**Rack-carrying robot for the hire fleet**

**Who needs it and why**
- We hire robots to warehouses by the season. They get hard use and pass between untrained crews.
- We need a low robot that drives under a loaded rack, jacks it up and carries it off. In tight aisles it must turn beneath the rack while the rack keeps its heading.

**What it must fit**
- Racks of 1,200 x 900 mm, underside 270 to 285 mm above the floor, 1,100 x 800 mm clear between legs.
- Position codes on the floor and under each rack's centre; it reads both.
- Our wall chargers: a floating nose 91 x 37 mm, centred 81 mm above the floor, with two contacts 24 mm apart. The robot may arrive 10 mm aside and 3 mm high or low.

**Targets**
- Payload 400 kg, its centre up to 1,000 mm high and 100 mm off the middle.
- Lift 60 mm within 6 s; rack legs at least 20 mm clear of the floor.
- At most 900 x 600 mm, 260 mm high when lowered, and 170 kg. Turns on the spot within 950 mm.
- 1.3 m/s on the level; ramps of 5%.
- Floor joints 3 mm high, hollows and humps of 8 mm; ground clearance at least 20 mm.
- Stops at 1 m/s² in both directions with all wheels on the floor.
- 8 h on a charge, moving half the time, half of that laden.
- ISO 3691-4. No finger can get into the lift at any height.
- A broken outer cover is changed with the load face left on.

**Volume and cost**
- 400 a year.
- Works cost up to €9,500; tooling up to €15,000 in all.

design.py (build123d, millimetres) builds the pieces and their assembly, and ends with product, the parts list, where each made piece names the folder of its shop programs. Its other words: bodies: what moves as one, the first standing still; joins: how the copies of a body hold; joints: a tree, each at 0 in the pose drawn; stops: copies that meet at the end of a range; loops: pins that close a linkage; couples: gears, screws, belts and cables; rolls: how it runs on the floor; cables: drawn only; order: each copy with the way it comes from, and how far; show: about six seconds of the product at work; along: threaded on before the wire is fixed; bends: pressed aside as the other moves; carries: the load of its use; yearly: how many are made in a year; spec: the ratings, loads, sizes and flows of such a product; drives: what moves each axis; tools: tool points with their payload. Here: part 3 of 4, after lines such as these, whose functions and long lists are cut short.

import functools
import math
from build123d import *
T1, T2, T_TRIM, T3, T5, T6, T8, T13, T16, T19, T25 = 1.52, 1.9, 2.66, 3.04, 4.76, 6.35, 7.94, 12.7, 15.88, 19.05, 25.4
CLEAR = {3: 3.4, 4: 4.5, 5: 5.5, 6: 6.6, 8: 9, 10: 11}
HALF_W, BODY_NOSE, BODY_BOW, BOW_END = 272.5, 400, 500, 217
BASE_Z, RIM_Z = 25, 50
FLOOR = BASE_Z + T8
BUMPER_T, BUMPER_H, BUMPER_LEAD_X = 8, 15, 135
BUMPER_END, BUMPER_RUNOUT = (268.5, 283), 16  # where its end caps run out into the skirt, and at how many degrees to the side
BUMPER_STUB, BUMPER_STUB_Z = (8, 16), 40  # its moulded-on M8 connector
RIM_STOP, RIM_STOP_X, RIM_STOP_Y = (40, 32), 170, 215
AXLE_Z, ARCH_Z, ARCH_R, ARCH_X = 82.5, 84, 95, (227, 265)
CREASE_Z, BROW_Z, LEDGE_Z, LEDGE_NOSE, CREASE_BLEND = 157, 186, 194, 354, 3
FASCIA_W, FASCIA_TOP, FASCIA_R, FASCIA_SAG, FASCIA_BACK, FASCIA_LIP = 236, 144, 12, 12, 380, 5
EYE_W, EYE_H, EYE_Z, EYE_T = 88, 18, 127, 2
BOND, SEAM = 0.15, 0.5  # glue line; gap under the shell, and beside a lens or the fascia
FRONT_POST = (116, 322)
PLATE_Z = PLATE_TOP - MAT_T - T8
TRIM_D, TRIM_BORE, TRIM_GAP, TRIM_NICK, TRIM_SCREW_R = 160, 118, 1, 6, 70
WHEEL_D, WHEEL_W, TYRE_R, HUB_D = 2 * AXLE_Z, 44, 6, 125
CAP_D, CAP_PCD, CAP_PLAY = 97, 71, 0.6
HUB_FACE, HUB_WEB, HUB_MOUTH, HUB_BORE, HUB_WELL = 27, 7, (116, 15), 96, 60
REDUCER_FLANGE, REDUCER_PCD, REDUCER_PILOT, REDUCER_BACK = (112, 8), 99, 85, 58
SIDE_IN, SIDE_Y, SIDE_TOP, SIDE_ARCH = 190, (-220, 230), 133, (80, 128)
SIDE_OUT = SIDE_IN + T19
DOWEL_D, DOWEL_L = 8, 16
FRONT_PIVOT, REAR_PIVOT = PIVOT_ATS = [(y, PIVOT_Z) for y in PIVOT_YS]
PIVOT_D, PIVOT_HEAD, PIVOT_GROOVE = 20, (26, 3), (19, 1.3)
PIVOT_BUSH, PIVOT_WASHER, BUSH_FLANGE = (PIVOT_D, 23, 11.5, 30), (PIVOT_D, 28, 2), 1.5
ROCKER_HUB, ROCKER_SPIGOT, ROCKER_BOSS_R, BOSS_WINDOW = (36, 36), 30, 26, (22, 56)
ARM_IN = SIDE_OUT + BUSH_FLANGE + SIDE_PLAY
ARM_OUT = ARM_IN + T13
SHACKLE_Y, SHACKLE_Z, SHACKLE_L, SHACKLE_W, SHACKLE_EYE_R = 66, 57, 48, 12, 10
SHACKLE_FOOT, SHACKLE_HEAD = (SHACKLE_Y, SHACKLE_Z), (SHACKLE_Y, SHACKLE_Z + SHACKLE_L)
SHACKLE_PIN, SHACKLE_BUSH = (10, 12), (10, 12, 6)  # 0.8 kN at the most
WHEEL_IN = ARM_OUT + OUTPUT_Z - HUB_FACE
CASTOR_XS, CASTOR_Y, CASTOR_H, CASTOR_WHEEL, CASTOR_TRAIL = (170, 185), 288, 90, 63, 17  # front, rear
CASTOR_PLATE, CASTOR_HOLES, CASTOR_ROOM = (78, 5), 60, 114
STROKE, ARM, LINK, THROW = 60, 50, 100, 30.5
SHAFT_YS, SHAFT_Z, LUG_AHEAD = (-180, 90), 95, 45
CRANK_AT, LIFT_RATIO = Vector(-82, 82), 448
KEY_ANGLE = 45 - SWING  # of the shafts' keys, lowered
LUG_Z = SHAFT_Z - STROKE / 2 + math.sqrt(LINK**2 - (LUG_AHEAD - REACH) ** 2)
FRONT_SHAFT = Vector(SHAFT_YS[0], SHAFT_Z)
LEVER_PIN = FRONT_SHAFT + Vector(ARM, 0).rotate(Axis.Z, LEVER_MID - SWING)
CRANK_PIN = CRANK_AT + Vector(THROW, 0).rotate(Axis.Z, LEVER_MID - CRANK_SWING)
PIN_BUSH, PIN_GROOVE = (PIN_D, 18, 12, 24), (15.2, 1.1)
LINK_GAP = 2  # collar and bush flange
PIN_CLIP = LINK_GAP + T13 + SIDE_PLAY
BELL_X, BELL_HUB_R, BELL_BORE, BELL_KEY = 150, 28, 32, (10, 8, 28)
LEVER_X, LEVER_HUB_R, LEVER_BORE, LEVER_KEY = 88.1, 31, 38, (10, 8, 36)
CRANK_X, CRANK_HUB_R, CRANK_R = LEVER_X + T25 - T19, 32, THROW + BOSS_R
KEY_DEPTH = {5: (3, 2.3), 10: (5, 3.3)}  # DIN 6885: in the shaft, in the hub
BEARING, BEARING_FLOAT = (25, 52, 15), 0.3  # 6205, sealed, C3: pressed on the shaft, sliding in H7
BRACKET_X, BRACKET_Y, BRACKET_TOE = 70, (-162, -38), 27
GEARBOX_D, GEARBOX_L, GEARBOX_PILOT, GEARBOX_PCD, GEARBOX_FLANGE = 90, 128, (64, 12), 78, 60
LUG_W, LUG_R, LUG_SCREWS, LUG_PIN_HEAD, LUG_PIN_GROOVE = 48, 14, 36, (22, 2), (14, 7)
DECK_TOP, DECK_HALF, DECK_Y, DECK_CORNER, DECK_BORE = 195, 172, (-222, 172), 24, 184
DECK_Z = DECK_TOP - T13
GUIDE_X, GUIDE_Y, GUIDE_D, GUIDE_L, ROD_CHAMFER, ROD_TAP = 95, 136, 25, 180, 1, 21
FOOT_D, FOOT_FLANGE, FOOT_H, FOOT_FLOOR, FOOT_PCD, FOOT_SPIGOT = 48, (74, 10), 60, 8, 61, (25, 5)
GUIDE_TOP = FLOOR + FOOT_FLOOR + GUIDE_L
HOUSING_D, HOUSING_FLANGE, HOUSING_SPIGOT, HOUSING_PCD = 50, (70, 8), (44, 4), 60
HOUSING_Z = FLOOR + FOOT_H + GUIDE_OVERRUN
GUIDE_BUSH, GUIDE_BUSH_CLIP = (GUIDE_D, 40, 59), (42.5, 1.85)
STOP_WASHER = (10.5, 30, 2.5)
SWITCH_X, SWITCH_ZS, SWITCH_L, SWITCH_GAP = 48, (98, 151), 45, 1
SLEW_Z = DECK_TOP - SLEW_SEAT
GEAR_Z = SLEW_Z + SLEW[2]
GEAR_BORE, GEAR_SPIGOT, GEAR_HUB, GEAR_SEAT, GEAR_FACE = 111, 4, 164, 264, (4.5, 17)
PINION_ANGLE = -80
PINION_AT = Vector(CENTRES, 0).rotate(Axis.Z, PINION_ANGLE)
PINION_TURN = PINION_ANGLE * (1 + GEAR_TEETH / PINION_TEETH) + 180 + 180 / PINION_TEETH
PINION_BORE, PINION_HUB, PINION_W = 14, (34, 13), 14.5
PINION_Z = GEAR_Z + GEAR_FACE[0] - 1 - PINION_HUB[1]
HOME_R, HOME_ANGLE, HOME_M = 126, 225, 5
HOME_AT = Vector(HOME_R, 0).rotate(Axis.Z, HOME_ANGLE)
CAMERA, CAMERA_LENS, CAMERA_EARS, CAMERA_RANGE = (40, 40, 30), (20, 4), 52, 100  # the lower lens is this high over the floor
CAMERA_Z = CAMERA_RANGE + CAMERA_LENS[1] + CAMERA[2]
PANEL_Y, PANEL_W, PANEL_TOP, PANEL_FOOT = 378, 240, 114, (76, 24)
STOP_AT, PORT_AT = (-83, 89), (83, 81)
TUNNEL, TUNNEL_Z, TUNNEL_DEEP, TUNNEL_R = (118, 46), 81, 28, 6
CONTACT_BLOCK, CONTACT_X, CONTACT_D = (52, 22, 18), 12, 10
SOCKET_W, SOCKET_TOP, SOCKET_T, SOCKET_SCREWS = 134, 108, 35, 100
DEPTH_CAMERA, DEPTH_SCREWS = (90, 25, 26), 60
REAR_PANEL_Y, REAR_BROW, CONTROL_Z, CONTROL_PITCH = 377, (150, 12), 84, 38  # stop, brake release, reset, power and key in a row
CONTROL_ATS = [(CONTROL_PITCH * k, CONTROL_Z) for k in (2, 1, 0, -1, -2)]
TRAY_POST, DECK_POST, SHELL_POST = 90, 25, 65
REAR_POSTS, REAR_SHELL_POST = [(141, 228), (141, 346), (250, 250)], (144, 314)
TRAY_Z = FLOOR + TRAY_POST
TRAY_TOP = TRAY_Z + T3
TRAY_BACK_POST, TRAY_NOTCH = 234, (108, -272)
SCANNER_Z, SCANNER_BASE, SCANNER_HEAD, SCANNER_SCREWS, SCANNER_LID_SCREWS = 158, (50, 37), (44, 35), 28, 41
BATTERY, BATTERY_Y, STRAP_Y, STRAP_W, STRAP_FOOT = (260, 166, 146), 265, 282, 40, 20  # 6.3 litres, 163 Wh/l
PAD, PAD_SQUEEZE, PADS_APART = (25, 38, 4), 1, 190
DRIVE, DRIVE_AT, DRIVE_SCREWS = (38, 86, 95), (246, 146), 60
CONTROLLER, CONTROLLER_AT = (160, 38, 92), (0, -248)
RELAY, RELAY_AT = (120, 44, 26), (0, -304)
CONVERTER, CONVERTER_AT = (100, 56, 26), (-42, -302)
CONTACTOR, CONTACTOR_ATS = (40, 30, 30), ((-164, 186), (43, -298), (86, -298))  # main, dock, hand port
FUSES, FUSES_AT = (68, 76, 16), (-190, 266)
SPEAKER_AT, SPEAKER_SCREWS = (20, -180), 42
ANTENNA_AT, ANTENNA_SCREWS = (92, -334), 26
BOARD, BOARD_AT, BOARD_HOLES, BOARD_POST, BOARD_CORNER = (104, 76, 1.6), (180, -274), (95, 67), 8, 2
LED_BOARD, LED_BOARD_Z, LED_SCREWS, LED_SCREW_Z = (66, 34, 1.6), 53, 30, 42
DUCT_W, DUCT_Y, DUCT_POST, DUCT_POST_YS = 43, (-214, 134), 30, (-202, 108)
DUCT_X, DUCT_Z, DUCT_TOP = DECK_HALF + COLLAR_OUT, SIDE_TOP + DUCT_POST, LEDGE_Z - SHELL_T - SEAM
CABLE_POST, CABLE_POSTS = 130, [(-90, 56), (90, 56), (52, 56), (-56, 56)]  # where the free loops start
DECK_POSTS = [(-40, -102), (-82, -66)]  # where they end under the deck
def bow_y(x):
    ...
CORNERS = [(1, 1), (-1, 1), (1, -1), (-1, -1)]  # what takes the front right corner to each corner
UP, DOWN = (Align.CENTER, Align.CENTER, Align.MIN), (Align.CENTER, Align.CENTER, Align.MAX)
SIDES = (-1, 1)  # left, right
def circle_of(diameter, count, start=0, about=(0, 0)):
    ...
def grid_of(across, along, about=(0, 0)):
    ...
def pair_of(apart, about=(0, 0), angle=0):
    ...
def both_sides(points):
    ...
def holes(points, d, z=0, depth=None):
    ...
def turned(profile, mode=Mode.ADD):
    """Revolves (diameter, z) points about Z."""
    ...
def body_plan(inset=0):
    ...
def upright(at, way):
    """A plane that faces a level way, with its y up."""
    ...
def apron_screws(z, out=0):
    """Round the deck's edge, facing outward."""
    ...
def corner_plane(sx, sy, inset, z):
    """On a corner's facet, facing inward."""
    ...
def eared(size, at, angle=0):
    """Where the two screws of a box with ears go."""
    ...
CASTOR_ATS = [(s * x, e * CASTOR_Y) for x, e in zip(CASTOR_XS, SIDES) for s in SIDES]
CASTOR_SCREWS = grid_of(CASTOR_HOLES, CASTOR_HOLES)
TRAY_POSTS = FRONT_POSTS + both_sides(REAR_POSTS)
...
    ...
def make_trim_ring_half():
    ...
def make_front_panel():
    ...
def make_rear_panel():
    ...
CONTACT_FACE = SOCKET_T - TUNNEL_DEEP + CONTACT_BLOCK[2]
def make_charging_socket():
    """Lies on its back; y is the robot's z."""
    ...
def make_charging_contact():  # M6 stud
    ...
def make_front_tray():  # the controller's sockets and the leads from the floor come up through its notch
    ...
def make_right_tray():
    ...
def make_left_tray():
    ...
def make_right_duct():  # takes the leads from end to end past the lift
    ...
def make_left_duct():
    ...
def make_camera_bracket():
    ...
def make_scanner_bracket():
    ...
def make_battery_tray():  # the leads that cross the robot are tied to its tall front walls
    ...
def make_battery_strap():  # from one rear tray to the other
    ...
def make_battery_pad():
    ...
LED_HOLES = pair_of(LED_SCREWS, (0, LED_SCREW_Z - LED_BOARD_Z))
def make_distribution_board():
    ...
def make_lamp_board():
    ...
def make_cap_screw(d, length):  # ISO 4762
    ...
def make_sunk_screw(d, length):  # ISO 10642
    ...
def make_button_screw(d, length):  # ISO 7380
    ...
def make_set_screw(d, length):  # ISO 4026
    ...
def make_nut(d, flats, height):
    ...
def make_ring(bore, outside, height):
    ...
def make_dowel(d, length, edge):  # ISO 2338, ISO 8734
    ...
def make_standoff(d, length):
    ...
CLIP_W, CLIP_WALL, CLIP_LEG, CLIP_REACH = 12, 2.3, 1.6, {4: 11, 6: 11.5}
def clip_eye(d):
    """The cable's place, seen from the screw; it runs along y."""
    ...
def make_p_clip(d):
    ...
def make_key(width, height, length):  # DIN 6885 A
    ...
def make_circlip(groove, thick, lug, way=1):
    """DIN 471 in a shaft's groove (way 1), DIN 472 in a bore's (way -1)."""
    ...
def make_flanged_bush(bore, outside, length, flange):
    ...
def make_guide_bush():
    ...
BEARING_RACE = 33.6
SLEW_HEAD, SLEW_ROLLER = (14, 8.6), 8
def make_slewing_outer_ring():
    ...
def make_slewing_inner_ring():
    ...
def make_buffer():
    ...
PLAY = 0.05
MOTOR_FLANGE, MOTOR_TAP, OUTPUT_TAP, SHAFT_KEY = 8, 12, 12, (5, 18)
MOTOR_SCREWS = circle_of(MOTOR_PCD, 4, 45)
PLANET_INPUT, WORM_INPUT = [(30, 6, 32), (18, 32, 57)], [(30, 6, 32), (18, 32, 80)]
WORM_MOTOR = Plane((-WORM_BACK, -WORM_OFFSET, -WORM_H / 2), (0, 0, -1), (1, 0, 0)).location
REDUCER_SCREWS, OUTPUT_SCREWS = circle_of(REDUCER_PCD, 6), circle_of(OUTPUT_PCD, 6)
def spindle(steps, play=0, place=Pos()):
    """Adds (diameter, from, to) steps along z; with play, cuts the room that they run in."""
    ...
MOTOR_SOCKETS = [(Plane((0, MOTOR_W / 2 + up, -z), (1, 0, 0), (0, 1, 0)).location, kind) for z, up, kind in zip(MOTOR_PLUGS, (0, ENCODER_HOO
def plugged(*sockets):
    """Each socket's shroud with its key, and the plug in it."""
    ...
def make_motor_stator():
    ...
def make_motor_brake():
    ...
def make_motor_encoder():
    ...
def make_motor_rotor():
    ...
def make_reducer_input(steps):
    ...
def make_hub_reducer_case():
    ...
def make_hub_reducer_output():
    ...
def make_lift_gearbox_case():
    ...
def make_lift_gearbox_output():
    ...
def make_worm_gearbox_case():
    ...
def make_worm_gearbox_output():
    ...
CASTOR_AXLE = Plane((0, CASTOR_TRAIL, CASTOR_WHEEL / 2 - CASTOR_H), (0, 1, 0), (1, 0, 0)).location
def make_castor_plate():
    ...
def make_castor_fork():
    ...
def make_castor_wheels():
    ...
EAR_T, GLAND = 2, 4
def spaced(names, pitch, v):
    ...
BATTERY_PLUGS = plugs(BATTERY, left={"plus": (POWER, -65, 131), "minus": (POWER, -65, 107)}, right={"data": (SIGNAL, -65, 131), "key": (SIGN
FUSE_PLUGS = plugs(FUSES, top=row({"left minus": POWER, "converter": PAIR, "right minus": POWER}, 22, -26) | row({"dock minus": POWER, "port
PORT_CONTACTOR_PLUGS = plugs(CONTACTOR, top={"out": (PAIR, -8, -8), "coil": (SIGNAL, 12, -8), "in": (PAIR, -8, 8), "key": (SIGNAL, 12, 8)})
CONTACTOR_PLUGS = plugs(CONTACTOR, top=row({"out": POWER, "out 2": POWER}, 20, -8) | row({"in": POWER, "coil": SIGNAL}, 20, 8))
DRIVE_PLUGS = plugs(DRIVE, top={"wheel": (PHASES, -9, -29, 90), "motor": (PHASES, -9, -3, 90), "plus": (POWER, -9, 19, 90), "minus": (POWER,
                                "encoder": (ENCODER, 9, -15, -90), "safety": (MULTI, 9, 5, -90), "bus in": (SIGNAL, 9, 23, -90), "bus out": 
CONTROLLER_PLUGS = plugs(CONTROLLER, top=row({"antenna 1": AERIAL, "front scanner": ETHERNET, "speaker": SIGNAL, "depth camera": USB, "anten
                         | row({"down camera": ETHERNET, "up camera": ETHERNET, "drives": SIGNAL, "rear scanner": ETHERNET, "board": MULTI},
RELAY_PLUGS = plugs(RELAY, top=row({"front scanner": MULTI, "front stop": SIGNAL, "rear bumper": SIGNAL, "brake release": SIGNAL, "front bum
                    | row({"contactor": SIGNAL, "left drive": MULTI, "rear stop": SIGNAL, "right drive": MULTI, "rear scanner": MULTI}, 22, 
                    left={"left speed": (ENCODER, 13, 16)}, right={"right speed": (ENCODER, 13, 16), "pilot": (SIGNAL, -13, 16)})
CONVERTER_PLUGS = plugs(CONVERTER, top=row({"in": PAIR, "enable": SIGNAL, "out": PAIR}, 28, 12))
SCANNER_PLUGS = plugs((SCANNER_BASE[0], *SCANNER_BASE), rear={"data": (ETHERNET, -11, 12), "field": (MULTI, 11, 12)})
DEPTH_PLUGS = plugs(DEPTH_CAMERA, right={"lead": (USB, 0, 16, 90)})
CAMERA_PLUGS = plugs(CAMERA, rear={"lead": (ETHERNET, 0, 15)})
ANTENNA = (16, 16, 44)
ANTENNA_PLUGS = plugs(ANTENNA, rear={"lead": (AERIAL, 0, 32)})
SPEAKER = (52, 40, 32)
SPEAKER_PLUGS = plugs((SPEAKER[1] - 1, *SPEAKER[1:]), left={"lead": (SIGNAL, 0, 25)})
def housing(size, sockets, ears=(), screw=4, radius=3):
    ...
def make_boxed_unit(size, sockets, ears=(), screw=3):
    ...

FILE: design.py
def make_battery():
    with BuildPart() as battery:
        housing(BATTERY, BATTERY_PLUGS, radius=8)
        fillet(battery.edges().group_by(Axis.Z)[0] + battery.edges().group_by(Axis.Z)[-1], 3)
    return battery.part


def make_servo_drive():
    with BuildPart() as drive:
        housing(DRIVE, DRIVE_PLUGS)
        with Locations(*[(s * DRIVE[0] / 2, 0, DRIVE[2] / 2) for s in SIDES]), GridLocations(0, 10, 1, 7):
            Box(10, 5, DRIVE[2] - 20, mode=Mode.SUBTRACT)  # cooling ribs
        holes(pair_of(DRIVE_SCREWS, angle=90), 5, 0, 10)
    return drive.part


def make_scanner():
    (width, base), (head, rise) = SCANNER_BASE, SCANNER_HEAD
    with BuildPart() as scanner:
        turned([(0, base), (head + 4, base), (head + 4, base + 4), (head, base + 6), (head - 4, base + rise - 9), (head, base + rise - 8), (head, base + rise - 2), (head - 4, base + rise), (0, base + rise)])
        housing((width, width, base), SCANNER_PLUGS, radius=4)
        holes(grid_of(SCANNER_SCREWS, SCANNER_SCREWS), 4, 0, 8)
        for corner in grid_of(SCANNER_LID_SCREWS, SCANNER_LID_SCREWS):
            spindle([(5, base - 2, base)], PLAY, Pos(corner))
            spindle([(3.8, base - 3, base - 0.5)], place=Pos(corner))
    return scanner.part


def make_depth_camera():
    with BuildPart() as camera:
        housing(DEPTH_CAMERA, DEPTH_PLUGS)
        for x in (-22, 0, 22):
            lens = Plane((x, -DEPTH_CAMERA[1] / 2, EYE_Z - PANEL_TOP), z_dir=(0, -1, 0)).location
            spindle([(17, 0, 3)], place=lens)
            spindle([(9, 1.5, 3)], PLAY, lens)
        holes(pair_of(DEPTH_SCREWS), 4, 0, 8)
    return camera.part


def make_code_camera():  # stands on its back
    lens, length = CAMERA_LENS
    with BuildPart() as camera:
        housing(CAMERA, CAMERA_PLUGS, pair_of(CAMERA_EARS))
        spindle([(CAMERA[0] - 2, CAMERA[2], CAMERA[2] + length / 2)])  # ring light
        spindle([(lens, CAMERA[2], CAMERA[2] + length)])
    return camera.part


def make_speaker():
    width, magnet, depth = SPEAKER
    with BuildPart() as speaker:
        turned([(0, 12), (20, 12), (width - 8, 0), (width - 6, 0), (magnet - 6, 18), (magnet, 18), (magnet, depth), (0, depth)])
        with BuildSketch():
            RectangleRounded(width, width, 5)
            Circle(width / 2 - 4, mode=Mode.SUBTRACT)
        extrude(amount=EAR_T)
        plugged(SPEAKER_PLUGS["lead"])
        holes(grid_of(SPEAKER_SCREWS, SPEAKER_SCREWS), CLEAR[3])
    return speaker.part


def make_proximity_switch():  # M8 x 1, its face at z = 0
    with BuildPart() as switch:
        spindle([(8, -SWITCH_L, 0), (6, -SWITCH_L - GLAND, 0)])
    return switch.part


STOP_COLLAR, STOP_HEAD, BARREL = (29, 35, 5), (26, 7, 17), [(16, -12, 0), (12, -26, 0)]
BARREL_SOCKET = (Plane((0, -1, BARREL[1][1] + 5), (1, 0, 0), (0, -1, 0)).location, (7, 7, 6))  # an angled plug; its lead hangs down
KEY_SOCKET = (Rot(0, 0, 180) * BARREL_SOCKET[0], BARREL_SOCKET[1])  # the key's second pole
STOP_RIM, STOP_FLUTES = (2, 0.8), 24
PORT_LEADS = {"power": (0, 3.5), "pilot": (4, -3.5), "coil": (-4, -3.5)}
PORT_BARREL = [(20, -12, 0), (17, -22, 0)]
STOP_STEM = [(12, 2, STOP_HEAD[1])]


def make_stop_body():
    with BuildPart() as body:
        with BuildSketch():
            RectangleRounded(*STOP_COLLAR[:2], 6)
        extrude(amount=STOP_COLLAR[2])
        fillet(body.edges().group_by(Axis.Z)[-1], 1.5)
        with BuildSketch(Plane.XY.offset(STOP_COLLAR[2])):
            RectangleRounded(*(size - 2 * STOP_RIM[0] for size in STOP_COLLAR[:2]), 4)
        extrude(amount=-STOP_RIM[1], mode=Mode.SUBTRACT)
        spindle(BARREL)
        plugged(BARREL_SOCKET)
        spindle(STOP_STEM, PLAY)
    return body.part


def make_stop_head():
    with BuildPart() as head:
        spindle([STOP_HEAD])
        fillet(head.edges().group_by(Axis.Z)[-1], 2.5)
        for at in circle_of(STOP_HEAD[0] + 1, STOP_FLUTES):
            spindle([(2, STOP_HEAD[1], STOP_HEAD[2] - 3)], PLAY, Pos(at))
        spindle([(STOP_HEAD[0] - 7, STOP_HEAD[2] - 0.5, STOP_HEAD[2])], PLAY)
        spindle(STOP_STEM)
    return head.part


def make_push_button():
    with BuildPart() as button:
        spindle(BARREL + [(18, 0, 2), (12, 0, 2.5)])
        plugged(BARREL_SOCKET)
    return button.part


def make_key_switch():
    with BuildPart() as switch:
        spindle(BARREL + [(18, 0, 4)])
        with Locations((0, 0, 4)):
            Box(1.5, 7, 12, align=DOWN, mode=Mode.SUBTRACT)
        plugged(BARREL_SOCKET, KEY_SOCKET)
    return switch.part


def make_charging_port():
    with BuildPart() as port:
        spindle([(23, 0, 8)])
        fillet(port.edges().group_by(Axis.Z)[-1], 2)
        spindle(PORT_BARREL + [(25, 0, 2.5)])
    return port.part


TERMINAL_T, TERMINAL_L, TERMINAL_D, STUD_NUT_H = 1, 20, 7, 3


def make_ring_terminal():  # M6
    with BuildPart() as terminal:
        with BuildSketch():
            Circle(6)
            Rectangle(TERMINAL_L - 4, 5, align=(Align.MIN, Align.CENTER))
            Circle(3.2, mode=Mode.SUBTRACT)
        extrude(amount=TERMINAL_T)
        spindle([(TERMINAL_D, 10, TERMINAL_L)], place=Plane.YZ.location * Pos(0, TERMINAL_D / 2 + 0.2))
    return terminal.part


def make_bumper():
    with BuildPart() as bumper:
        with BuildSketch():
            add(body_plan(-BUMPER_T))
        extrude(amount=BUMPER_H)
        fillet(bumper.edges().filter_by(Axis.Z, reverse=True), 4)
        extrude(body_plan(), BUMPER_H, mode=Mode.SUBTRACT)
        with BuildSketch(), Locations(Location((0, -BUMPER_END[1]), 180)):
            Trapezoid(2 * BUMPER_END[0], BODY_NOSE / 2, 90 - BUMPER_RUNOUT, align=(Align.CENTER, Align.MIN))
        extrude(amount=BUMPER_H, mode=Mode.INTERSECT)
        spindle([(BUMPER_STUB[0], -1, BUMPER_STUB[1])], place=bumper_lead(BUMPER_STUB_Z + BUMPER_H - RIM_Z))
    return bumper.part


# ---------------------------------------------------------------- places


def across(x, at=(0, 0), way=1, turn=None):
    """At (y, z) on the plane x, facing right (way 1) or left; upright unless turned."""
    return Plane((x, *tuple(at)[:2]), Vector(0, 1, 0).rotate(Axis.X, 90 - 90 * way if turn is None else turn), (way, 0, 0)).location


def above(points, z):
    return [Pos(x, y, z) for x, y in points]


def below(points, z):
    return [Pos(x, y, z) * OVER for x, y in points]


def on(places, points=((0, 0),), z=0, turn=Pos()):
    return [place * Pos(x, y, z) * turn for place in places for x, y in points]


def each(piece, places):
    return [place * piece for place in places]


OVER, HALF_TURN = Rot(180, 0, 0), Rot(0, 0, 180)
ENDS = [Pos(), HALF_TURN]  # front, rear

WHEEL_MOTORS = [across(s * (ARM_OUT - REDUCER_BACK), (0, AXLE_Z), s) for s in SIDES]
LIFT_MOTOR = across(BRACKET_X - GEARBOX_L, CRANK_AT)
WORM = Pos(PINION_AT.X, PINION_AT.Y, DECK_Z)
MOTORS = [*WHEEL_MOTORS, LIFT_MOTOR, WORM * WORM_MOTOR]
WHEELS = [across(s * WHEEL_IN, (0, AXLE_Z), s) for s in SIDES]
CASTORS = above(CASTOR_ATS, CASTOR_H)
PADS = [CASTORS[0] * HALF_TURN, CASTORS[1]]
PIVOTS = [across(s * SIDE_IN, at, s) for at in PIVOT_ATS for s in SIDES]  # front left, front right, rear left, rear right
ROCKER_HUBS = on(PIVOTS, z=ARM_IN - SIDE_IN)
PIVOT_BUSHES = [place for hub in ROCKER_HUBS for place in (hub * OVER, hub * Pos(0, 0, ROCKER_HUB[1]))]
ARMS = [across(-ARM_OUT), across(ARM_IN)]
SHACKLES = [across(s * (ARM_IN + (T13 - T6) / 2), (SHACKLE_Y, SHACKLE_Z + SHACKLE_L / 2), s, 90) for s in SIDES]
SHACKLE_EYES = [across(s * (ARM_IN + T13 / 2), at, s) for s in SIDES for at in (SHACKLE_HEAD, SHACKLE_FOOT)]
ROCKER_STOPS = [Pos(s * (SIDE_IN + T19 / 2), 0, SIDE_HUMP) * end for s, end in zip(SIDES, ENDS[::-1])]

SHAFTS = [across(0, (y, SHAFT_Z), 1, KEY_ANGLE) for y in SHAFT_YS]
BELLS = [(s, Vector(y, SHAFT_Z)) for y in SHAFT_YS for s in SIDES]  # front left, front right, rear left, rear right
LIFTING_EYES = [(s, at + Vector(ARM, 0).rotate(Axis.Z, KEY_ANGLE - 45)) for s, at in BELLS]
COUPLING_EYES = [(s, at + Vector(ARM, 0).rotate(Axis.Z, KEY_ANGLE + 45)) for s, at in BELLS]
LUG_EYES = [(s, Vector(at.X + LUG_AHEAD, LUG_Z)) for s, at in BELLS]
PINS = [across(s * BELL_X, at, -s) for s, at in LIFTING_EYES] + [across(s * (BELL_X + T19), at, s) for s, at in COUPLING_EYES] + [across(LEVER_X + T25, at) for at in (LEVER_PIN, CRANK_PIN)]
LUGS = [across(s * (BELL_X + T19), at, -s) for s, at in LUG_EYES]
EYES = PINS + on(LUGS, z=T19)
LIFTING_LINKS = [across(s * (BELL_X - LINK_GAP), (a + b) / 2, -s, heading(a, b)) for (s, a), (_, b) in zip(LIFTING_EYES, LUG_EYES)]
COUPLING_LINKS = [across(s * (BELL_X + T19 + LINK_GAP), (a + b) / 2, s) for (s, a), (_, b) in zip(COUPLING_EYES, COUPLING_EYES[2:])]
LEVER, CRANK = across(LEVER_X, FRONT_SHAFT, 1, KEY_ANGLE), across(CRANK_X, CRANK_AT, 1, CRANK_TURN)
PINION = Pos(PINION_AT.X, PINION_AT.Y, PINION_Z) * Rot(0, 0, PINION_TURN)
BEARINGS = [across(s * SIDE_IN, at, s) for s, at in BELLS]
SWITCHES = [across(GUIDE_X - HOUSING_D / 2 - SWITCH_GAP, (GUIDE_Y, z)) for z in SWITCH_ZS] + [Pos(HOME_AT.X, HOME_AT.Y, GEAR_Z + GEAR_FACE[0] - HOME_M - SWITCH_GAP)]
SWITCH_NUTS = [across(x, (GUIDE_Y, z), way) for z in SWITCH_ZS for x, way in ((SWITCH_X + T3, 1), (SWITCH_X, -1))] + below([tuple(HOME_AT)[:2]], DECK_Z)
SET_SCREW_L = 10


def key_seat(shaft, z, seat, key):
    return shaft * Plane((seat / 2 - KEY_DEPTH[key[0]][0], 0, z), (0, 0, 1), (1, 0, 0)).location


def set_screw(hub, z, bore, way):
    return hub * Plane(Vector(way) * (bore / 2 + SET_SCREW_L) + (0, 0, z), z_dir=way).location


def front_face(at, y=PANEL_Y):
    return Plane.XZ.offset(y).location * Pos(*at)


def rear_face(at):
    return HALF_TURN * front_face((-at[0], at[1]), REAR_PANEL_Y)


SET_SCREWS = [set_screw(PINION, PINION_HUB[1] / 2, PINION_BORE, (-1, 0, 0))] + [set_screw(lug, T19 / 2, LUG_PIN_GROOVE[0], (0, 1, 0)) for lug in LUGS]
REAR_STOP, RELEASE_BUTTON, RESET_BUTTON, POWER_BUTTON, KEY_SWITCH = map(rear_face, CONTROL_ATS)
STOPS, BUTTONS, PORT = [front_face(STOP_AT), REAR_STOP], [RELEASE_BUTTON, RESET_BUTTON], front_face(PORT_AT)
CONTROLS = [*STOPS, *BUTTONS, POWER_BUTTON, KEY_SWITCH]
SOCKET = Plane.XZ.offset(-SOCKET_Y - SOCKET_T).location
CONTACTS = on([SOCKET], pair_of(2 * CONTACT_X, (0, TUNNEL_Z)), CONTACT_FACE - 4)
TERMINALS = [place * Pos(0, 0, 4 - CONTACT_FACE - STUD_NUT_H) * OVER * end for place, end in zip(CONTACTS, ENDS)]
LAMP_BOARDS = [corner_plane(*corner, T5 + BOARD_POST + LED_BOARD[2], LED_BOARD_Z).location * Rot(0, 180, 0) for corner in CORNERS]
HATS = [end * Pos(*SCANNERS[0], TRAY_TOP) * Rot(0, 0, -45) for end in ENDS]
SCANNER_SEATS = on(HATS, z=SCANNER_Z - TRAY_TOP)
DEPTH_SEAT = Pos(0, DEPTH_CAMERA[1] / 2 + 2 - PANEL_Y, PANEL_TOP)
BATTERY_SEAT = Pos(0, BATTERY_Y, FLOOR + T2)
DRIVES = above(both_sides([DRIVE_AT]), FLOOR)
CONTACTORS, ANTENNAS = above(CONTACTOR_ATS, FLOOR), above(both_sides([ANTENNA_AT]), TRAY_TOP)
FUSE_SEAT, RELAY_SEAT = above([FUSES_AT, RELAY_AT], TRAY_TOP)
CONVERTER_SEAT, SPEAKER_SEAT, CONTROLLER_SEAT = above([CONVERTER_AT, SPEAKER_AT, CONTROLLER_AT], FLOOR)
DOWN_CAMERA, UP_CAMERA = Pos(0, 0, CAMERA_Z) * Rot(0, 180, 0), Pos(0, 0, CAMERA_Z + T3)
BOARD_SEAT, STRAP_SEAT = Pos(*BOARD_AT, TRAY_TOP + BOARD_POST), Pos(0, STRAP_Y, TRAY_TOP)
BOX_EARS = FRONT_TRAY_TAPS[2:] + LEFT_TRAY_TAPS
TRAY_SCREWS = both_sides([(FRONT_POST[0], -TRAY_BACK_POST)] + REAR_POSTS)
ORIGIN = (0, 0)
END_STOPS = [upright(at, (-at[0], BODY_BOW - BODY_NOSE - at[1])).offset(T5 + SEAM) for at in both_sides([(RIM_STOP_X, -bow_y(RIM_STOP_X))])]
SIDE_STOPS = [upright((s * HALF_W, -RIM_STOP_Y), (-s, 0)).offset(T5) for s in SIDES]
RIM_STOPS = [end * Pos(0, 0, FLOOR) * stop.location for end in ENDS for stop in END_STOPS + SIDE_STOPS]
POST_ENDS = above(CABLE_POSTS, FLOOR + CABLE_POST) + below(DECK_POSTS, DECK_Z - DECK_POST)
POST_ENDS = [end * Rot(0, 0, turn) for end, turn in zip(POST_ENDS, (180, 0, 0, 0, 90, 45))]
MOTOR_CLIPS = [POST_ENDS[k] for k in (0, 1, 2, 4)]
SIGNAL_CLIPS = on(MOTOR_CLIPS, z=CLIP_LEG, turn=HALF_TURN) + [POST_ENDS[k] for k in (3, 5)]

if __name__ == "__main__":
    assembly = Compound(children=[
        Pos(0, 0, BASE_Z) * make_base_plate(),  # Base plate-1
        *each(make_skirt(), on(ENDS, z=BASE_Z)),  # Skirt
        *each(make_wheel_arch(), [across(s * ARCH_X[0], (0, ARCH_Z), s) for s in SIDES]),  # Wheel arch
        *each(make_rim_stop(), RIM_STOPS),  # Rim stop
        *each(make_bumper(), on(ENDS, z=RIM_Z - BUMPER_H)),  # Bumper
        *each(make_buffer(), above(BUFFERS, FLOOR)),  # Buffer
        *each(make_dowel(DOWEL_D, DOWEL_L, 0.8), above(MODULE_DOWELS, BASE_Z + 1)),  # Dowel

        across(-SIDE_OUT) * make_left_side_plate(),  # Left side plate-1
        across(SIDE_IN) * make_right_side_plate(),  # Right side plate-1
        across(BRACKET_X) * make_gearbox_bracket(),  # Gearbox bracket-1
        across(CRANK_X, CRANK_AT) * make_crank_stop(),  # Crank stop-1
        *each(make_sunk_screw(8, 20), below(MODULE_SCREWS + STOP_FEET, BASE_Z)),  # Module screw
        *each(make_ring(BEARING_RACE, BEARING[1], BEARING[2]), BEARINGS),  # Bearing outer ring
        *each(make_ring(BEARING[0], BEARING_RACE, BEARING[2]), BEARINGS),  # Bearing inner ring
        SHAFTS[0] * make_front_shaft(),  # Front shaft-1
        SHAFTS[1] * make_rear_shaft(),  # Rear shaft-1
        *each(make_key(*BELL_KEY), [key_seat(shaft, *key) for shaft in SHAFTS for key in BELL_KEYS]),  # Bell crank key
        key_seat(SHAFTS[0], *FRONT_KEYS[-1]) * make_key(*LEVER_KEY),  # Lever key-1
        *each(make_bell_crank(), [across(s * BELL_X, at, s, KEY_ANGLE) for s, at in BELLS]),  # Bell crank
        LEVER * make_lever(),  # Lever-1
        CRANK * make_crank(),  # Crank-1
        *each(make_cap_screw(6, 22), on([CRANK], CRANK_SCREWS, T19 - CRANK_SINK[1])),  # Crank screw
        *each(make_set_screw(6, SET_SCREW_L), SET_SCREWS),  # Set screw
        *each(make_link_pin(), PINS),  # Link pin
        *each(make_flanged_bush(*PIN_BUSH), on(EYES, z=LINK_GAP, turn=OVER)),  # Link bush
        *each(make_circlip(PIN_GROOVE[0], 1, 3.7), on(PINS, z=PIN_CLIP)),  # Pin circlip
        *each(make_lifting_link(), LIFTING_LINKS),  # Lifting link
        *each(make_coupling_link(), COUPLING_LINKS),  # Coupling link
        across(LEVER_X + T25 + LINK_GAP, (LEVER_PIN + CRANK_PIN) / 2, 1, heading(LEVER_PIN, CRANK_PIN)) * make_push_rod(),  # Push rod-1
        *each(make_deck_lug(), LUGS),  # Deck lug
        *each(make_lug_pin(), LUGS),  # Lug pin
        LIFT_MOTOR * make_lift_gearbox_case(),  # Lift gearbox case-1
        LIFT_MOTOR * make_reducer_input(PLANET_INPUT),  # Lift gearbox input-1
        LIFT_MOTOR * Rot(0, 0, CRANK_TURN) * make_lift_gearbox_output(),  # Lift gearbox output-1
        *each(make_cap_screw(6, 25), on([across(BRACKET_X)], GEARBOX_SCREWS, T16)),  # Gearbox screw

        *each(make_motor_stator(), MOTORS),  # Motor stator
        *each(make_motor_rotor(), MOTORS),  # Motor rotor
        *each(make_motor_brake(), MOTORS),  # Motor brake
        *each(make_motor_encoder(), MOTORS),  # Motor encoder
        *each(make_cap_screw(5, 16), on(MOTORS, MOTOR_SCREWS, -MOTOR_FLANGE, OVER)),  # Motor screw

        *each(make_rocker_arm(), ARMS),  # Rocker arm
        *each(make_castor_pad(), PADS),  # Castor pad
        *each(make_rear_arm(), ARMS),  # Rear arm
        *each(make_rear_pad(), CASTORS[2:]),  # Rear pad
        *each(make_shackle(), SHACKLES),  # Shackle
        *each(make_ring(SHACKLE_BUSH[0] + 0.04, *SHACKLE_BUSH[1:]), on(SHACKLE_EYES, z=-SHACKLE_BUSH[2] / 2)),  # Shackle bush
        *each(make_dowel(*SHACKLE_PIN, 0.4), on(SHACKLE_EYES, z=-SHACKLE_PIN[1] / 2)),  # Shackle pin
        *each(make_rocker_stop(), ROCKER_STOPS),  # Rocker stop
        *each(make_sunk_screw(8, 20), on(ROCKER_STOPS, ROCKER_STOP_HOLES, T8)),  # Rocker stop screw
        *each(make_rocker_hub(), ROCKER_HUBS),  # Rocker hub
        *each(make_flanged_bush(*PIVOT_BUSH), PIVOT_BUSHES),  # Pivot bush
        *each(make_pivot_pin(), PIVOTS),  # Pivot pin
        *each(make_ring(PIVOT_WASHER[0] + 0.1, *PIVOT_WASHER[1:]), on(PIVOTS, z=PIVOT_WASHER_Z)),  # Pivot washer
        *each(make_circlip(PIVOT_GROOVE[0], 1.2, 4), on(PIVOTS, z=PIVOT_CLIP)),  # Pivot circlip
        *each(make_hub_reducer_case(), WHEEL_MOTORS),  # Hub reducer case
        *each(make_reducer_input(PLANET_INPUT), WHEEL_MOTORS),  # Hub reducer input
        *each(make_hub_reducer_output(), WHEEL_MOTORS),  # Hub reducer output
        *each(make_cap_screw(6, 20), on(WHEEL_MOTORS, REDUCER_SCREWS, REDUCER_BACK + REDUCER_FLANGE[1])),  # Reducer screw
        *each(make_wheel_hub(), WHEELS),  # Wheel hub
        *each(make_tyre(), WHEELS),  # Tyre
        *each(make_cap_screw(6, 16), on(WHEELS, OUTPUT_SCREWS, HUB_FACE + HUB_WEB)),  # Hub screw
        *each(make_wheel_cap(), on(WHEELS, z=WHEEL_W - T_TRIM)),  # Wheel cap
        *each(make_sunk_screw(4, 12), on(WHEELS, circle_of(CAP_PCD, 4), WHEEL_W)),  # Cap screw
        *each(make_castor_plate(), CASTORS),  # Castor plate
        *each(make_castor_fork(), CASTORS),  # Castor fork
        *each(make_castor_wheels(), on(CASTORS, turn=CASTOR_AXLE)),  # Castor wheels
        *each(make_cap_screw(8, 14), on(CASTORS, CASTOR_SCREWS, -CASTOR_PLATE[1], OVER)),  # Castor screw

        *each(make_guide_foot(), above(GUIDES, FLOOR)),  # Guide foot
        *each(make_guide_rod(), above(GUIDES, FLOOR + FOOT_FLOOR)),  # Guide rod
        *each(make_sunk_screw(ROD_THREADS[0], 30), below(GUIDES, FLOOR - FOOT_SPIGOT[1])),  # Rod screw
        *each(make_cap_screw(6, 16), above(FOOT_SCREWS, FLOOR + FOOT_FLANGE[1])),  # Foot screw
        *each(make_ring(*STOP_WASHER), above(GUIDES, GUIDE_TOP)),  # Stop washer
        *each(make_button_screw(10, 20), above(GUIDES, GUIDE_TOP + STOP_WASHER[2])),  # Stop screw
        *each(make_guide_housing(), above(GUIDES, HOUSING_Z)),  # Guide housing
        *each(make_guide_bush(), above(GUIDES, HOUSING_Z + GUIDE_BUSH_Z)),  # Guide bush
        *each(make_circlip(GUIDE_BUSH_CLIP[0], 1.75, 5.8, -1), below(GUIDES, HOUSING_Z + GUIDE_BUSH_Z)),  # Bore circlip
        *each(make_cap_screw(5, 16), below(HOUSING_SCREWS, DECK_Z - HOUSING_FLANGE[1])),  # Housing screw
        Pos(0, GUIDE_Y) * make_switch_bracket(),  # Switch bracket-1
        *each(make_proximity_switch(), SWITCHES),  # Proximity switch
        *each(make_nut(8, 13, 4), SWITCH_NUTS),  # Switch nut

        Pos(0, 0, DECK_Z) * make_lift_deck(),  # Lift deck-1
        Pos(0, 0, DECK_TOP) * make_deck_apron(),  # Deck apron-1
        *each(make_button_screw(3, 6), [at.location for at in apron_screws(DECK_Z + T13 / 2, T2)]),  # Apron screw
        *each(make_sunk_screw(6, 25), above(LUG_FEET, DECK_TOP)),  # Lug screw
        WORM * make_worm_gearbox_case(),  # Worm gearbox case-1
        MOTORS[3] * make_reducer_input(WORM_INPUT),  # Worm gearbox input-1
        WORM * Rot(0, 0, PINION_TURN) * make_worm_gearbox_output(),  # Worm gearbox output-1
        *each(make_cap_screw(6, 22), above(WORM_SCREWS, DECK_TOP)),  # Worm gearbox screw
        PINION * make_pinion(),  # Pinion-1
        Pos(0, 0, SLEW_Z) * make_slewing_outer_ring(),  # Slewing outer ring-1
        Pos(0, 0, SLEW_Z) * make_slewing_inner_ring(),  # Slewing inner ring-1
        *each(make_cap_screw(8, 30), above(GEAR_WINDOWS, GEAR_Z - SLEW_HEAD[1])),  # Slewing screw
        Pos(0, 0, GEAR_Z) * make_ring_gear(),  # Ring gear-1
        Pos(HOME_AT.X, HOME_AT.Y, GEAR_Z + GEAR_FACE[0]) * OVER * make_cap_screw(HOME_M, 10),  # Home screw-1
        Pos(0, 0, DECK_TOP) * Rot(0, 0, PINION_ANGLE) * make_gear_guard(),  # Gear guard-1
        *each(make_cap_screw(4, 8), above(GUARD_FEET, DECK_TOP + T1)),  # Guard screw
        Pos(0, 0, DECK_Z - T5) * make_camera_floor(),  # Camera floor-1
        Pos(0, 0, DECK_Z) * make_camera_tube(),  # Camera tube-1
        *each(make_cap_screw(4, 10), below(TUBE_SCREWS, DECK_Z - T5)),  # Tube screw
        Pos(0, 0, DECK_Z) * make_well_window(),  # Well window-1
        Pos(0, 0, PLATE_Z) * make_load_plate(),  # Load plate-1
        *each(make_sunk_screw(8, 45), above(PLATE_SCREWS, PLATE_Z + T8)),  # Plate screw
        Pos(0, 0, PLATE_Z + T8) * make_mat(),  # Mat-1
        *each(make_trim_ring_half(), on(ENDS, z=PLATE_Z + T8)),  # Trim ring half
        *each(make_sunk_screw(3, 8), above(pair_of(2 * TRIM_SCREW_R), PLATE_Z + T8 + T_TRIM)),  # Trim screw

        Pos() * make_front_panel(),  # Front panel-1
        Pos() * make_rear_panel(),  # Rear panel-1
        *each(make_cap_screw(4, 8), above(PANEL_FEET + REAR_PANEL_FEET, FLOOR + T2)),  # Panel screw
        *each(make_stop_body(), STOPS),  # Stop button body
        *each(make_stop_head(), STOPS),  # Stop button head
        *each(make_push_button(), BUTTONS),  # Push button
        POWER_BUTTON * make_push_button(),  # Power button-1
        KEY_SWITCH * make_key_switch(),  # Key switch-1
        *each(make_nut(16, 19, 3), on(CONTROLS, z=-T2, turn=OVER)),  # Button nut
        PORT * make_charging_port(),  # Charging port-1
        PORT * Pos(0, 0, -T2) * OVER * make_nut(20, 24, 3),  # Port nut-1
        SOCKET * make_charging_socket(),  # Charging socket-1
        *each(make_charging_contact(), CONTACTS),  # Charging contact
        *each(make_nut(6, 10, STUD_NUT_H), on(TERMINALS, z=-STUD_NUT_H)),  # Stud nut
        *each(make_ring_terminal(), TERMINALS),  # Ring terminal
        *each(make_nut(6, 10, 5.2), on(TERMINALS, z=TERMINAL_T)),  # Contact nut
        *each(make_sunk_screw(5, 20), below(SOCKET_FEET, BASE_Z)),  # Socket screw
        DEPTH_SEAT * make_depth_camera(),  # Depth camera-1
        *each(make_button_screw(4, 8), on([DEPTH_SEAT], pair_of(DEPTH_SCREWS), -T2, OVER)),  # Depth camera screw
        Pos() * make_camera_bracket(),  # Camera bracket-1
        *each(make_sunk_screw(4, 12), below(CAMERA_FEET, BASE_Z)),  # Bracket screw
        DOWN_CAMERA * make_code_camera(),  # Floor camera-1
        UP_CAMERA * make_code_camera(),  # Rack camera-1
        *each(make_cap_screw(4, 12), on([UP_CAMERA], pair_of(CAMERA_EARS), EAR_T)),  # Camera screw
        *each(make_nut(4, 7, 3.2), on([DOWN_CAMERA], pair_of(CAMERA_EARS), EAR_T)),  # Camera nut
        CONVERTER_SEAT * make_boxed_unit(CONVERTER, CONVERTER_PLUGS, eared(CONVERTER, ORIGIN), 4),  # Converter-1
        CONTROLLER_SEAT * make_boxed_unit(CONTROLLER, CONTROLLER_PLUGS, eared(CONTROLLER, ORIGIN), 4),  # Controller-1
        *each(make_boxed_unit(CONTACTOR, CONTACTOR_PLUGS, eared(CONTACTOR[1:], ORIGIN, 90), 4), CONTACTORS[:2]),  # Contactor
        CONTACTORS[2] * make_boxed_unit(CONTACTOR, PORT_CONTACTOR_PLUGS, eared(CONTACTOR[1:], ORIGIN, 90), 4),  # Port contactor-1
        *each(make_cap_screw(4, 8), above(SWITCH_FEET, FLOOR + T3) + above(FLOOR_EARS, FLOOR + EAR_T) + above(PAN_FEET, FLOOR + T2)),  # Base screw
        SPEAKER_SEAT * make_speaker(),  # Speaker-1
        *each(make_cap_screw(3, 8), above(SPEAKER_FEET, FLOOR + EAR_T)),  # Speaker screw
        *each(make_servo_drive(), DRIVES),  # Servo drive
        *each(make_sunk_screw(5, 16), below(DRIVE_FEET, BASE_Z)),  # Drive screw
        Pos(0, BATTERY_Y, FLOOR) * make_battery_tray(),  # Battery tray-1
        BATTERY_SEAT * make_battery(),  # Battery-1
        *each(make_battery_pad(), above(pair_of(PADS_APART, (0, STRAP_Y)), FLOOR + T2 + BATTERY[2])),  # Battery pad
        STRAP_SEAT * make_battery_strap(),  # Battery strap-1
        *each(make_cap_screw(4, 6), above(STRAP_FEET, TRAY_TOP + T2)),  # Strap screw

        *each(make_standoff(5, DUCT_POST), above(DUCT_POSTS, SIDE_TOP)),  # Duct post
        Pos() * make_left_duct(),  # Left duct-1
        Pos() * make_right_duct(),  # Right duct-1

        *each(make_button_screw(5, 10), above(DUCT_POSTS, DUCT_Z + T2)),  # Duct screw
        Pos() * make_collar(),  # Collar-1
        *each(make_button_screw(3, 6), collar_screws()),  # Collar screw
        *each(make_standoff(5, CABLE_POST), above(CABLE_POSTS, FLOOR)),  # Cable post
        *each(make_standoff(5, DECK_POST), below(DECK_POSTS, DECK_Z)),  # Deck post
        *each(make_p_clip(6), MOTOR_CLIPS),  # Motor clip
        *each(make_p_clip(4), SIGNAL_CLIPS),  # Signal clip
        *each(make_cap_screw(5, 10), on(SIGNAL_CLIPS, z=CLIP_LEG)),  # Clip screw
        *each(make_standoff(5, TRAY_POST), above(TRAY_POSTS, FLOOR)),  # Tray post
        Pos(0, 0, TRAY_Z) * make_front_tray(),  # Front tray-1
        Pos(0, 0, TRAY_Z) * make_left_tray(),  # Left tray-1
        Pos(0, 0, TRAY_Z) * make_right_tray(),  # Right tray-1
        *each(make_cap_screw(5, 10), above(TRAY_SCREWS, TRAY_TOP)),  # Tray screw
        *each(make_standoff(5, SHELL_POST), above(SHELL_SCREWS, TRAY_TOP)),  # Shell post
        *each(make_nut(5, 8, 2.7), below(SHELL_SCREWS[2:], TRAY_Z)),  # Post nut
        RELAY_SEAT * make_boxed_unit(RELAY, RELAY_PLUGS, eared(RELAY, ORIGIN)),  # Safety relay-1
        *each(make_boxed_unit(ANTENNA, ANTENNA_PLUGS, pair_of(ANTENNA_SCREWS)), ANTENNAS),  # Antenna
        FUSE_SEAT * make_boxed_unit(FUSES, FUSE_PLUGS, eared(FUSES[1:], ORIGIN, 90)),  # Fuse block-1
        *each(make_cap_screw(3, 5), above(BOX_EARS, TRAY_TOP + EAR_T) + above(HAT_FEET[0] + HAT_FEET[1], TRAY_TOP + T2)),  # Unit screw
        *each(make_scanner_bracket(), HATS),  # Scanner bracket
        *each(make_scanner(), SCANNER_SEATS),  # Scanner
        *each(make_cap_screw(4, 8), on(SCANNER_SEATS, grid_of(SCANNER_SCREWS, SCANNER_SCREWS), -T2, OVER)),  # Scanner screw
        BOARD_SEAT * make_distribution_board(),  # Distribution board-1
        *each(make_lamp_board(), LAMP_BOARDS),  # Lamp board
        *each(make_standoff(3, BOARD_POST), above(BOARD_FEET, TRAY_TOP) + on(LAMP_BOARDS, LED_HOLES, LED_BOARD[2] + BOARD_POST, OVER)),  # Board post
        *each(make_button_screw(3, 6), above(BOARD_FEET, TRAY_TOP + BOARD_POST + BOARD[2]) + on(LAMP_BOARDS, LED_HOLES, 0, OVER)),  # Board screw

        Pos() * make_front_shell(),  # Front shell-1
        HALF_TURN * make_rear_shell(),  # Rear shell-1
        Pos() * make_fascia(),  # Fascia-1
        front_face((0, EYE_Z), FASCIA_BACK + 1) * make_camera_window(),  # Camera window-1
        *each(make_right_lens(), ENDS),  # Right lens
        *each(make_left_lens(), ENDS),  # Left lens
        *each(make_button_screw(5, 10), above(SHELL_SCREWS, LEDGE_Z)),  # Shell screw
    ])


# ---------------------------------------------------------------- cables

CABLE_BEND = 3.6  # diameters
RED, DARK, ORANGE, GREEN, SLATE, YELLOW = (f"{colour} rubber" for colour in ("red", "black", "orange", "green", "grey", "yellow"))
BOARD_PLUG_H = 7
BOARD_SOCKETS = (
    spaced(["rear left lamp", "reset button", "home switch", "dock contactor", "rear right lamp"], 17, 25)
    | spaced(["controller", "relay"], 56, 0)
    | spaced(["front left lamp", "low switch", "high switch", "supply", "front right lamp"], 17, -25)
)
LAMP_SOCKET = (0, 11, -2.5)
X, Y, Z = (1, 0, 0), (0, 1, 0), (0, 0, 1)
LEFT, FRONT, UNDER = (-1, 0, 0), (0, -1, 0), (0, 0, -1)
HOME_BOW = ((-30, -14, 161), (0, -5, -1))  # the home switch's lead has 137 between its clips, which stand 130 apart at full lift


def tip(place, length):
    return (place * Pos(0, 0, length)).position


def plug(seat, socket):
    place, (_, _, length) = socket
    return tip(seat * place, length)


def socket(name):
    return tip(BOARD_SEAT * Pos(*BOARD_SOCKETS[name]), BOARD[2] + BOARD_PLUG_H)


def lamp(k):
    return (LAMP_BOARDS[k] * Pos(LAMP_SOCKET)).position


def motor_plug(k, which):
    """The last stretch into a motor's power (0) or encoder (1) plug."""
    return [plug(MOTORS[k] * Pos(0, out), MOTOR_SOCKETS[which]) for out in (2, 0)]


def clipped(clip, d, way):
    """Where a cable leaves its clip, heading that way."""
    return (clip * clip_eye(d)).position + Vector(way).normalized() * (CLIP_W / 2 + 2)


def bumper_plug(k):
    return tip(ENDS[k] * bumper_lead(BUMPER_STUB_Z), BUMPER_STUB[1])


def port_lead(name):
    return tip(PORT * Pos(*PORT_LEADS[name]), PORT_BARREL[1][1])


def switch_tail(k):
    return tip(SWITCHES[k], -SWITCH_L - GLAND)


def terminal_tail(k):
    return (TERMINALS[k] * Pos(TERMINAL_L, 0, TERMINAL_D / 2 + 0.2)).position


def cable(d, finish, *points, bow=None, then=None):
    """Straight from point to point on the chassis, bent round each; then: (body, points) beyond a free loop; bow: (point, way) where that loop's slack lies."""
    through = []
    for body, run in [("chassis", points)] + ([then] if then else []):
        p = [Vector(q) for q in run]
        ways = [(b - a).normalized() for a, b in zip(p, p[1:])]
        marks = [(p[0], ways[0])]
        for corner, a, b in zip(p[1:], ways, ways[1:]):
            half, r = math.radians(a.get_angle(b)) / 2, CABLE_BEND * d
            marks += [(corner - a * r * math.tan(half), a), (corner + (b - a).normalized() * r * (1 / math.cos(half) - 1), (a + b).normalized()), (corner + b * r * math.tan(half), b)]
        marks.append((p[-1], ways[-1]))
        if bow and body == "chassis":
            marks.append((Vector(bow[0]), Vector(bow[1]).normalized()))
        through += [[body, tuple(at), tuple(way)] for (at, way), (after, _) in zip(marks, marks[1:] + [(None, None)]) if after is None or (after - at).dot(way) > 1.5]
    return {"d": d, "finish": finish, "through": through}


# Rails
#   The key switch has two poles: one closes the cut-off in the battery pack, the other lies in the port contactor's coil loop.
#     With the key out, neither pack nor charger feeds the robot; only a plugged charger's own leads, to that contactor and the key, are live.
#   51.2 V, 50 A fuse: battery > fuse block > main contactor > both servo drives (4 axes of 12 A, 36 A peak in the phases); 6 mm2 single cores
#   51.2 V, charging: dock contacts > dock contactor > 30 A fuse, 6 mm2; hand port > two-pole port contactor > 20 A fuse, 2.5 mm2; both > battery
#   24 V, 0.2 A, from the hand charger: two pilot poles > port contactor's coil > key. So the empty port is dead, and a flat pack can be charged.
#   24 V: 10 A fuse > converter, which the latching power button switches on and off > distribution board, 5 A fuse > controller, safety relay,
#     lamps, switches, reset button, dock contactor's coil; on through the safety relay's plugs > scanners, logic and brakes of both drives; controller > cameras
# Left drive: left wheel and lift. Right drive: right wheel and plate. Each motor has one cable for phases and brake, one for its encoder.
# Stop circuit, two channels: both scanners' field outputs, both stop buttons and both bumpers > safety relay > both drives and the main contactor's coil.
#   Safe speed: each drive loops its wheel encoder's sin/cos tracks through to the safety relay, which measures speed, direction and standstill.
#   Fields: from these and the lift's switches the relay alone picks the scanners' field set, by four pairs of cores in each scanner's lead.
#     Up to 1.5 m/s the field is 1.5 m long (a stop takes 1.3), up to 0.8 m/s 0.6 m (0.42), up to 0.3 m/s 0.2 m (0.08) and narrow enough for a rack's legs.
#     The controller may ask to mute the leading field at the dock; the relay grants it for 250 mm, and stops the robot if it passes 0.03 m/s.
#   Stop: the drives ramp down at once (1 m/s2 and 120 deg/s2); torque-off, contactor and brakes follow under 0.05 m/s, or after 1.7 s at the latest.
#     At 0.03 m/s a bumper so takes the torque off in 25 ms, the brakes bite 40 ms later, and the robot stands within 2.5 of the edge's 4 mm of overtravel.
#   Hand charger: its plug bridges the port's other two pilot poles > safety relay, which keeps the torque off and the brakes on until it is out and reset is pressed.
# Brake release, two contacts: a fresh press after 1 s of standstill takes the torque off and opens both wheel brakes while it is held. They close again over 0.3 m/s.
#   If the pack is flat, the hand charger feeds it, with the key on.
# Inputs of controller and safety relay, through the board: low and high switch, reset button; of the controller also the home switch. Outputs: lamps, dock contactor, mute request; speaker direct.
# Each free loop runs from a P-clip to a P-clip or a clamping plug. Fixed runs lie in the ducts or are tied to trays and posts; the ties aren't drawn
CABLES = [
    cable(6, ORANGE, plug(DRIVES[0], DRIVE_PLUGS["wheel"]), (-255, 117, 162), (-244, 144, 181), (-156, 183, 147), (-70, 165, 141), (-59, 130, 156), (-102, 72, 168), clipped(MOTOR_CLIPS[0], 6, FRONT), then=("left rocker", motor_plug(0, 0))),  # left wheel motor and brake
    cable(4, GREEN, plug(DRIVES[0], DRIVE_PLUGS["wheel encoder"]), (-237, 113, 150), (-245, 126, 171), (-205, 150, 148), (-130, 164, 135), (-123, 104, 140), (-79, 74, 169), clipped(SIGNAL_CLIPS[0], 4, FRONT), then=("left rocker", motor_plug(0, 1))),  # left wheel encoder
    cable(6, ORANGE, plug(DRIVES[1], DRIVE_PLUGS["wheel"]), (237, 117, 169), (221, 153, 179), (162, 177, 147), (89, 175, 129), (51, 140, 140), (102, 73, 168), clipped(MOTOR_CLIPS[1], 6, FRONT), then=("right rocker", motor_plug(1, 0))),  # right wheel motor and brake
    cable(4, GREEN, plug(DRIVES[1], DRIVE_PLUGS["wheel encoder"]), (255, 113, 166), (152, 175, 120), (56, 163, 105), (79, 68, 169), clipped(SIGNAL_CLIPS[1], 4, FRONT), then=("right rocker", motor_plug(1, 1))),  # right wheel encoder
    cable(6, ORANGE, plug(DRIVES[0], DRIVE_PLUGS["motor"]), (-255, 143, 198), (-179, 147, 131), (-177, 82, 46), (-139, 22, 126), (-118, -82, 165), plug(MOTORS[2], MOTOR_SOCKETS[0])),  # lift motor and brake
    cable(4, GREEN, plug(DRIVES[0], DRIVE_PLUGS["encoder"]), (-237, 131, 160), (-206, -33, 160), (-184, -108, 111), (-148, -117, 134), (-150, -82, 162), plug(MOTORS[2], MOTOR_SOCKETS[1])),  # lift encoder
    cable(6, ORANGE, plug(DRIVES[1], DRIVE_PLUGS["motor"]), (237, 143, 173), (205, 150, 171), (175, 155, 143), (90, 171, 142), (61, 154, 157), (60, 81, 164), (64, 69, 168), clipped(MOTOR_CLIPS[2], 6, FRONT), then=("deck", [clipped(MOTOR_CLIPS[3], 6, X), (-82, -113.5, 152), plug(MOTORS[3], MOTOR_SOCKETS[0])])),  # turn motor and brake
    cable(4, GREEN, plug(DRIVES[1], DRIVE_PLUGS["encoder"]), (255, 131, 165), (75, 175, 109), (41, 80, 169), clipped(SIGNAL_CLIPS[2], 4, FRONT), then=("deck", [clipped(SIGNAL_CLIPS[3], 4, X), (-64, -91, 151.5), (-114, -124, 151), plug(MOTORS[3], MOTOR_SOCKETS[1])])),  # turn encoder
    cable(5, RED, plug(BATTERY_SEAT, BATTERY_PLUGS["plus"]), (-177, 200, 166), (-168, 292, 187), plug(FUSE_SEAT, FUSE_PLUGS["battery plus"])),  # battery plus
    cable(5, DARK, plug(BATTERY_SEAT, BATTERY_PLUGS["minus"]), (-167, 200, 142), (-190, 292, 195), plug(FUSE_SEAT, FUSE_PLUGS["battery minus"])),  # battery minus
    cable(5, RED, plug(FUSE_SEAT, FUSE_PLUGS["contactor"]), (-168, 266, 193), (-158, 235, 177), (-174, 194, 92), plug(CONTACTORS[0], CONTACTOR_PLUGS["in"])),  # main contactor
    cable(5, RED, plug(CONTACTORS[0], CONTACTOR_PLUGS["out"]), (-174, 178, 121), (-255, 165, 191), plug(DRIVES[0], DRIVE_PLUGS["plus"])),  # left drive plus
    cable(5, RED, plug(CONTACTORS[0], CONTACTOR_PLUGS["out 2"]), (-154, 178, 104), (84, 168, 125), (171, 172, 145), (237, 165, 183), plug(DRIVES[1], DRIVE_PLUGS["plus"])),  # right drive plus
    cable(5, DARK, plug(FUSE_SEAT, FUSE_PLUGS["left minus"]), (-212, 240, 192), (-255, 181, 165), plug(DRIVES[0], DRIVE_PLUGS["minus"])),  # left drive minus
    cable(5, DARK, plug(FUSE_SEAT, FUSE_PLUGS["right minus"]), (-168, 240, 202), (-143, 216, 176), (-139, 207, 135), (-131, 176, 96), (155, 176, 132), (237, 181, 185), plug(DRIVES[1], DRIVE_PLUGS["minus"])),  # right drive minus
    cable(5, RED, terminal_tail(0), (62, -334, 81), (33, -290, 126), plug(CONTACTORS[1], CONTACTOR_PLUGS["in"])),  # dock plus
    cable(5, RED, plug(CONTACTORS[1], CONTACTOR_PLUGS["out"]), (33, -306, 106), (-16, -284, 103), (-79, -270, 99), (-104, -264, 128), (-187, -221, 168), (-207, 245, 187), (-212, 292, 183), plug(FUSE_SEAT, FUSE_PLUGS["charger"])),  # dock contactor
    cable(5, DARK, terminal_tail(1), (-41, -334, 81), (-63, -334, 102), (-99, -358, 129), (-197, -234, 140), (-212, -208, 181), (-212, 266, 184), plug(FUSE_SEAT, FUSE_PLUGS["dock minus"])),  # dock minus
    cable(6, DARK, port_lead("power"), (83, -344, 84), (84, -316, 111), (78, -290, 99), plug(CONTACTORS[2], PORT_CONTACTOR_PLUGS["in"])),  # hand port, two cores
    cable(6, DARK, plug(CONTACTORS[2], PORT_CONTACTOR_PLUGS["out"]), (78, -306, 113), (-80, -298, 105), (-84, -264, 116), (-191, -216, 180), (-190, 266, 186), plug(FUSE_SEAT, FUSE_PLUGS["port"])),  # port contactor, two cores
    cable(3, SLATE, port_lead("coil"), (79, -351, 78), (98, -306, 94), plug(CONTACTORS[2], PORT_CONTACTOR_PLUGS["coil"])),  # port contactor's coil
    cable(3, SLATE, plug(CONTACTORS[2], PORT_CONTACTOR_PLUGS["key"]), (98, -290, 93), (-84, -269, 123), (-196, -225, 177), (-204, -9, 171), (-175, 262, 175), (-135, 349, 151), (-76, 356, 98), plug(KEY_SWITCH, KEY_SOCKET)),  # its loop through the key
    cable(3, YELLOW, port_lead("pilot"), (87, -341, 78), (109, -353, 130), (99, -317, 142), plug(RELAY_SEAT, RELAY_PLUGS["pilot"])),  # charger plugged in
    cable(4, GREEN, plug(DRIVES[0], DRIVE_PLUGS["speed"]), (-246, 233, 95), (-213, 175, 175), (-208, -208, 170), (-110, -291, 142), plug(RELAY_SEAT, RELAY_PLUGS["left speed"])),  # left wheel's speed
    cable(4, GREEN, plug(DRIVES[1], DRIVE_PLUGS["speed"]), (246, 231, 95), (210, 179, 179), (191, -226, 168), (150, -291, 142), plug(RELAY_SEAT, RELAY_PLUGS["right speed"])),  # right wheel's speed
    cable(5, DARK, plug(FUSE_SEAT, FUSE_PLUGS["converter"]), (-190, 240, 185), (-218, 213, 176), (-218, -215, 184), (-194, -226, 112), (-70, -290, 120), plug(CONVERTER_SEAT, CONVERTER_PLUGS["in"])),  # converter in, two cores
    cable(4, DARK, plug(CONVERTER_SEAT, CONVERTER_PLUGS["out"]), (-14, -290, 118), (75, -290, 118), (83, -261, 121), (197, -299, 167), socket("supply")),  # 24 V, two cores
    cable(3, SLATE, plug(KEY_SWITCH, BARREL_SOCKET), (-76, 356, 53), (31, 371, 113), (155, 347, 141), (157, 200, 142), plug(BATTERY_SEAT, BATTERY_PLUGS["key"])),  # key switch
    cable(3, SLATE, plug(POWER_BUTTON, BARREL_SOCKET), (-38, 356, 66), (-64, 362, 58), (-130, 349, 126), (-185, 276, 187), (-186, -217, 183), (-100, -257, 137), (-42, -290, 80), plug(CONVERTER_SEAT, CONVERTER_PLUGS["enable"])),  # power button
    cable(5, SLATE, socket("controller"), (152, -274, 163), (60, -238, 157), plug(CONTROLLER_SEAT, CONTROLLER_PLUGS["board"])),  # controller supply and signals
    cable(4, SLATE, socket("relay"), (208, -274, 157), (50, -316, 187), plug(RELAY_SEAT, RELAY_PLUGS["board"])),  # relay's supply, reset, lift switches and mute request
    cable(4, YELLOW, plug(RELAY_SEAT, RELAY_PLUGS["left drive"]), (-22, -292, 185), (-192, -222, 169), (-218, 136, 169), (-237, 151, 153), plug(DRIVES[0], DRIVE_PLUGS["safety"])),  # left stop signal, torque-off, brake release and 24 V
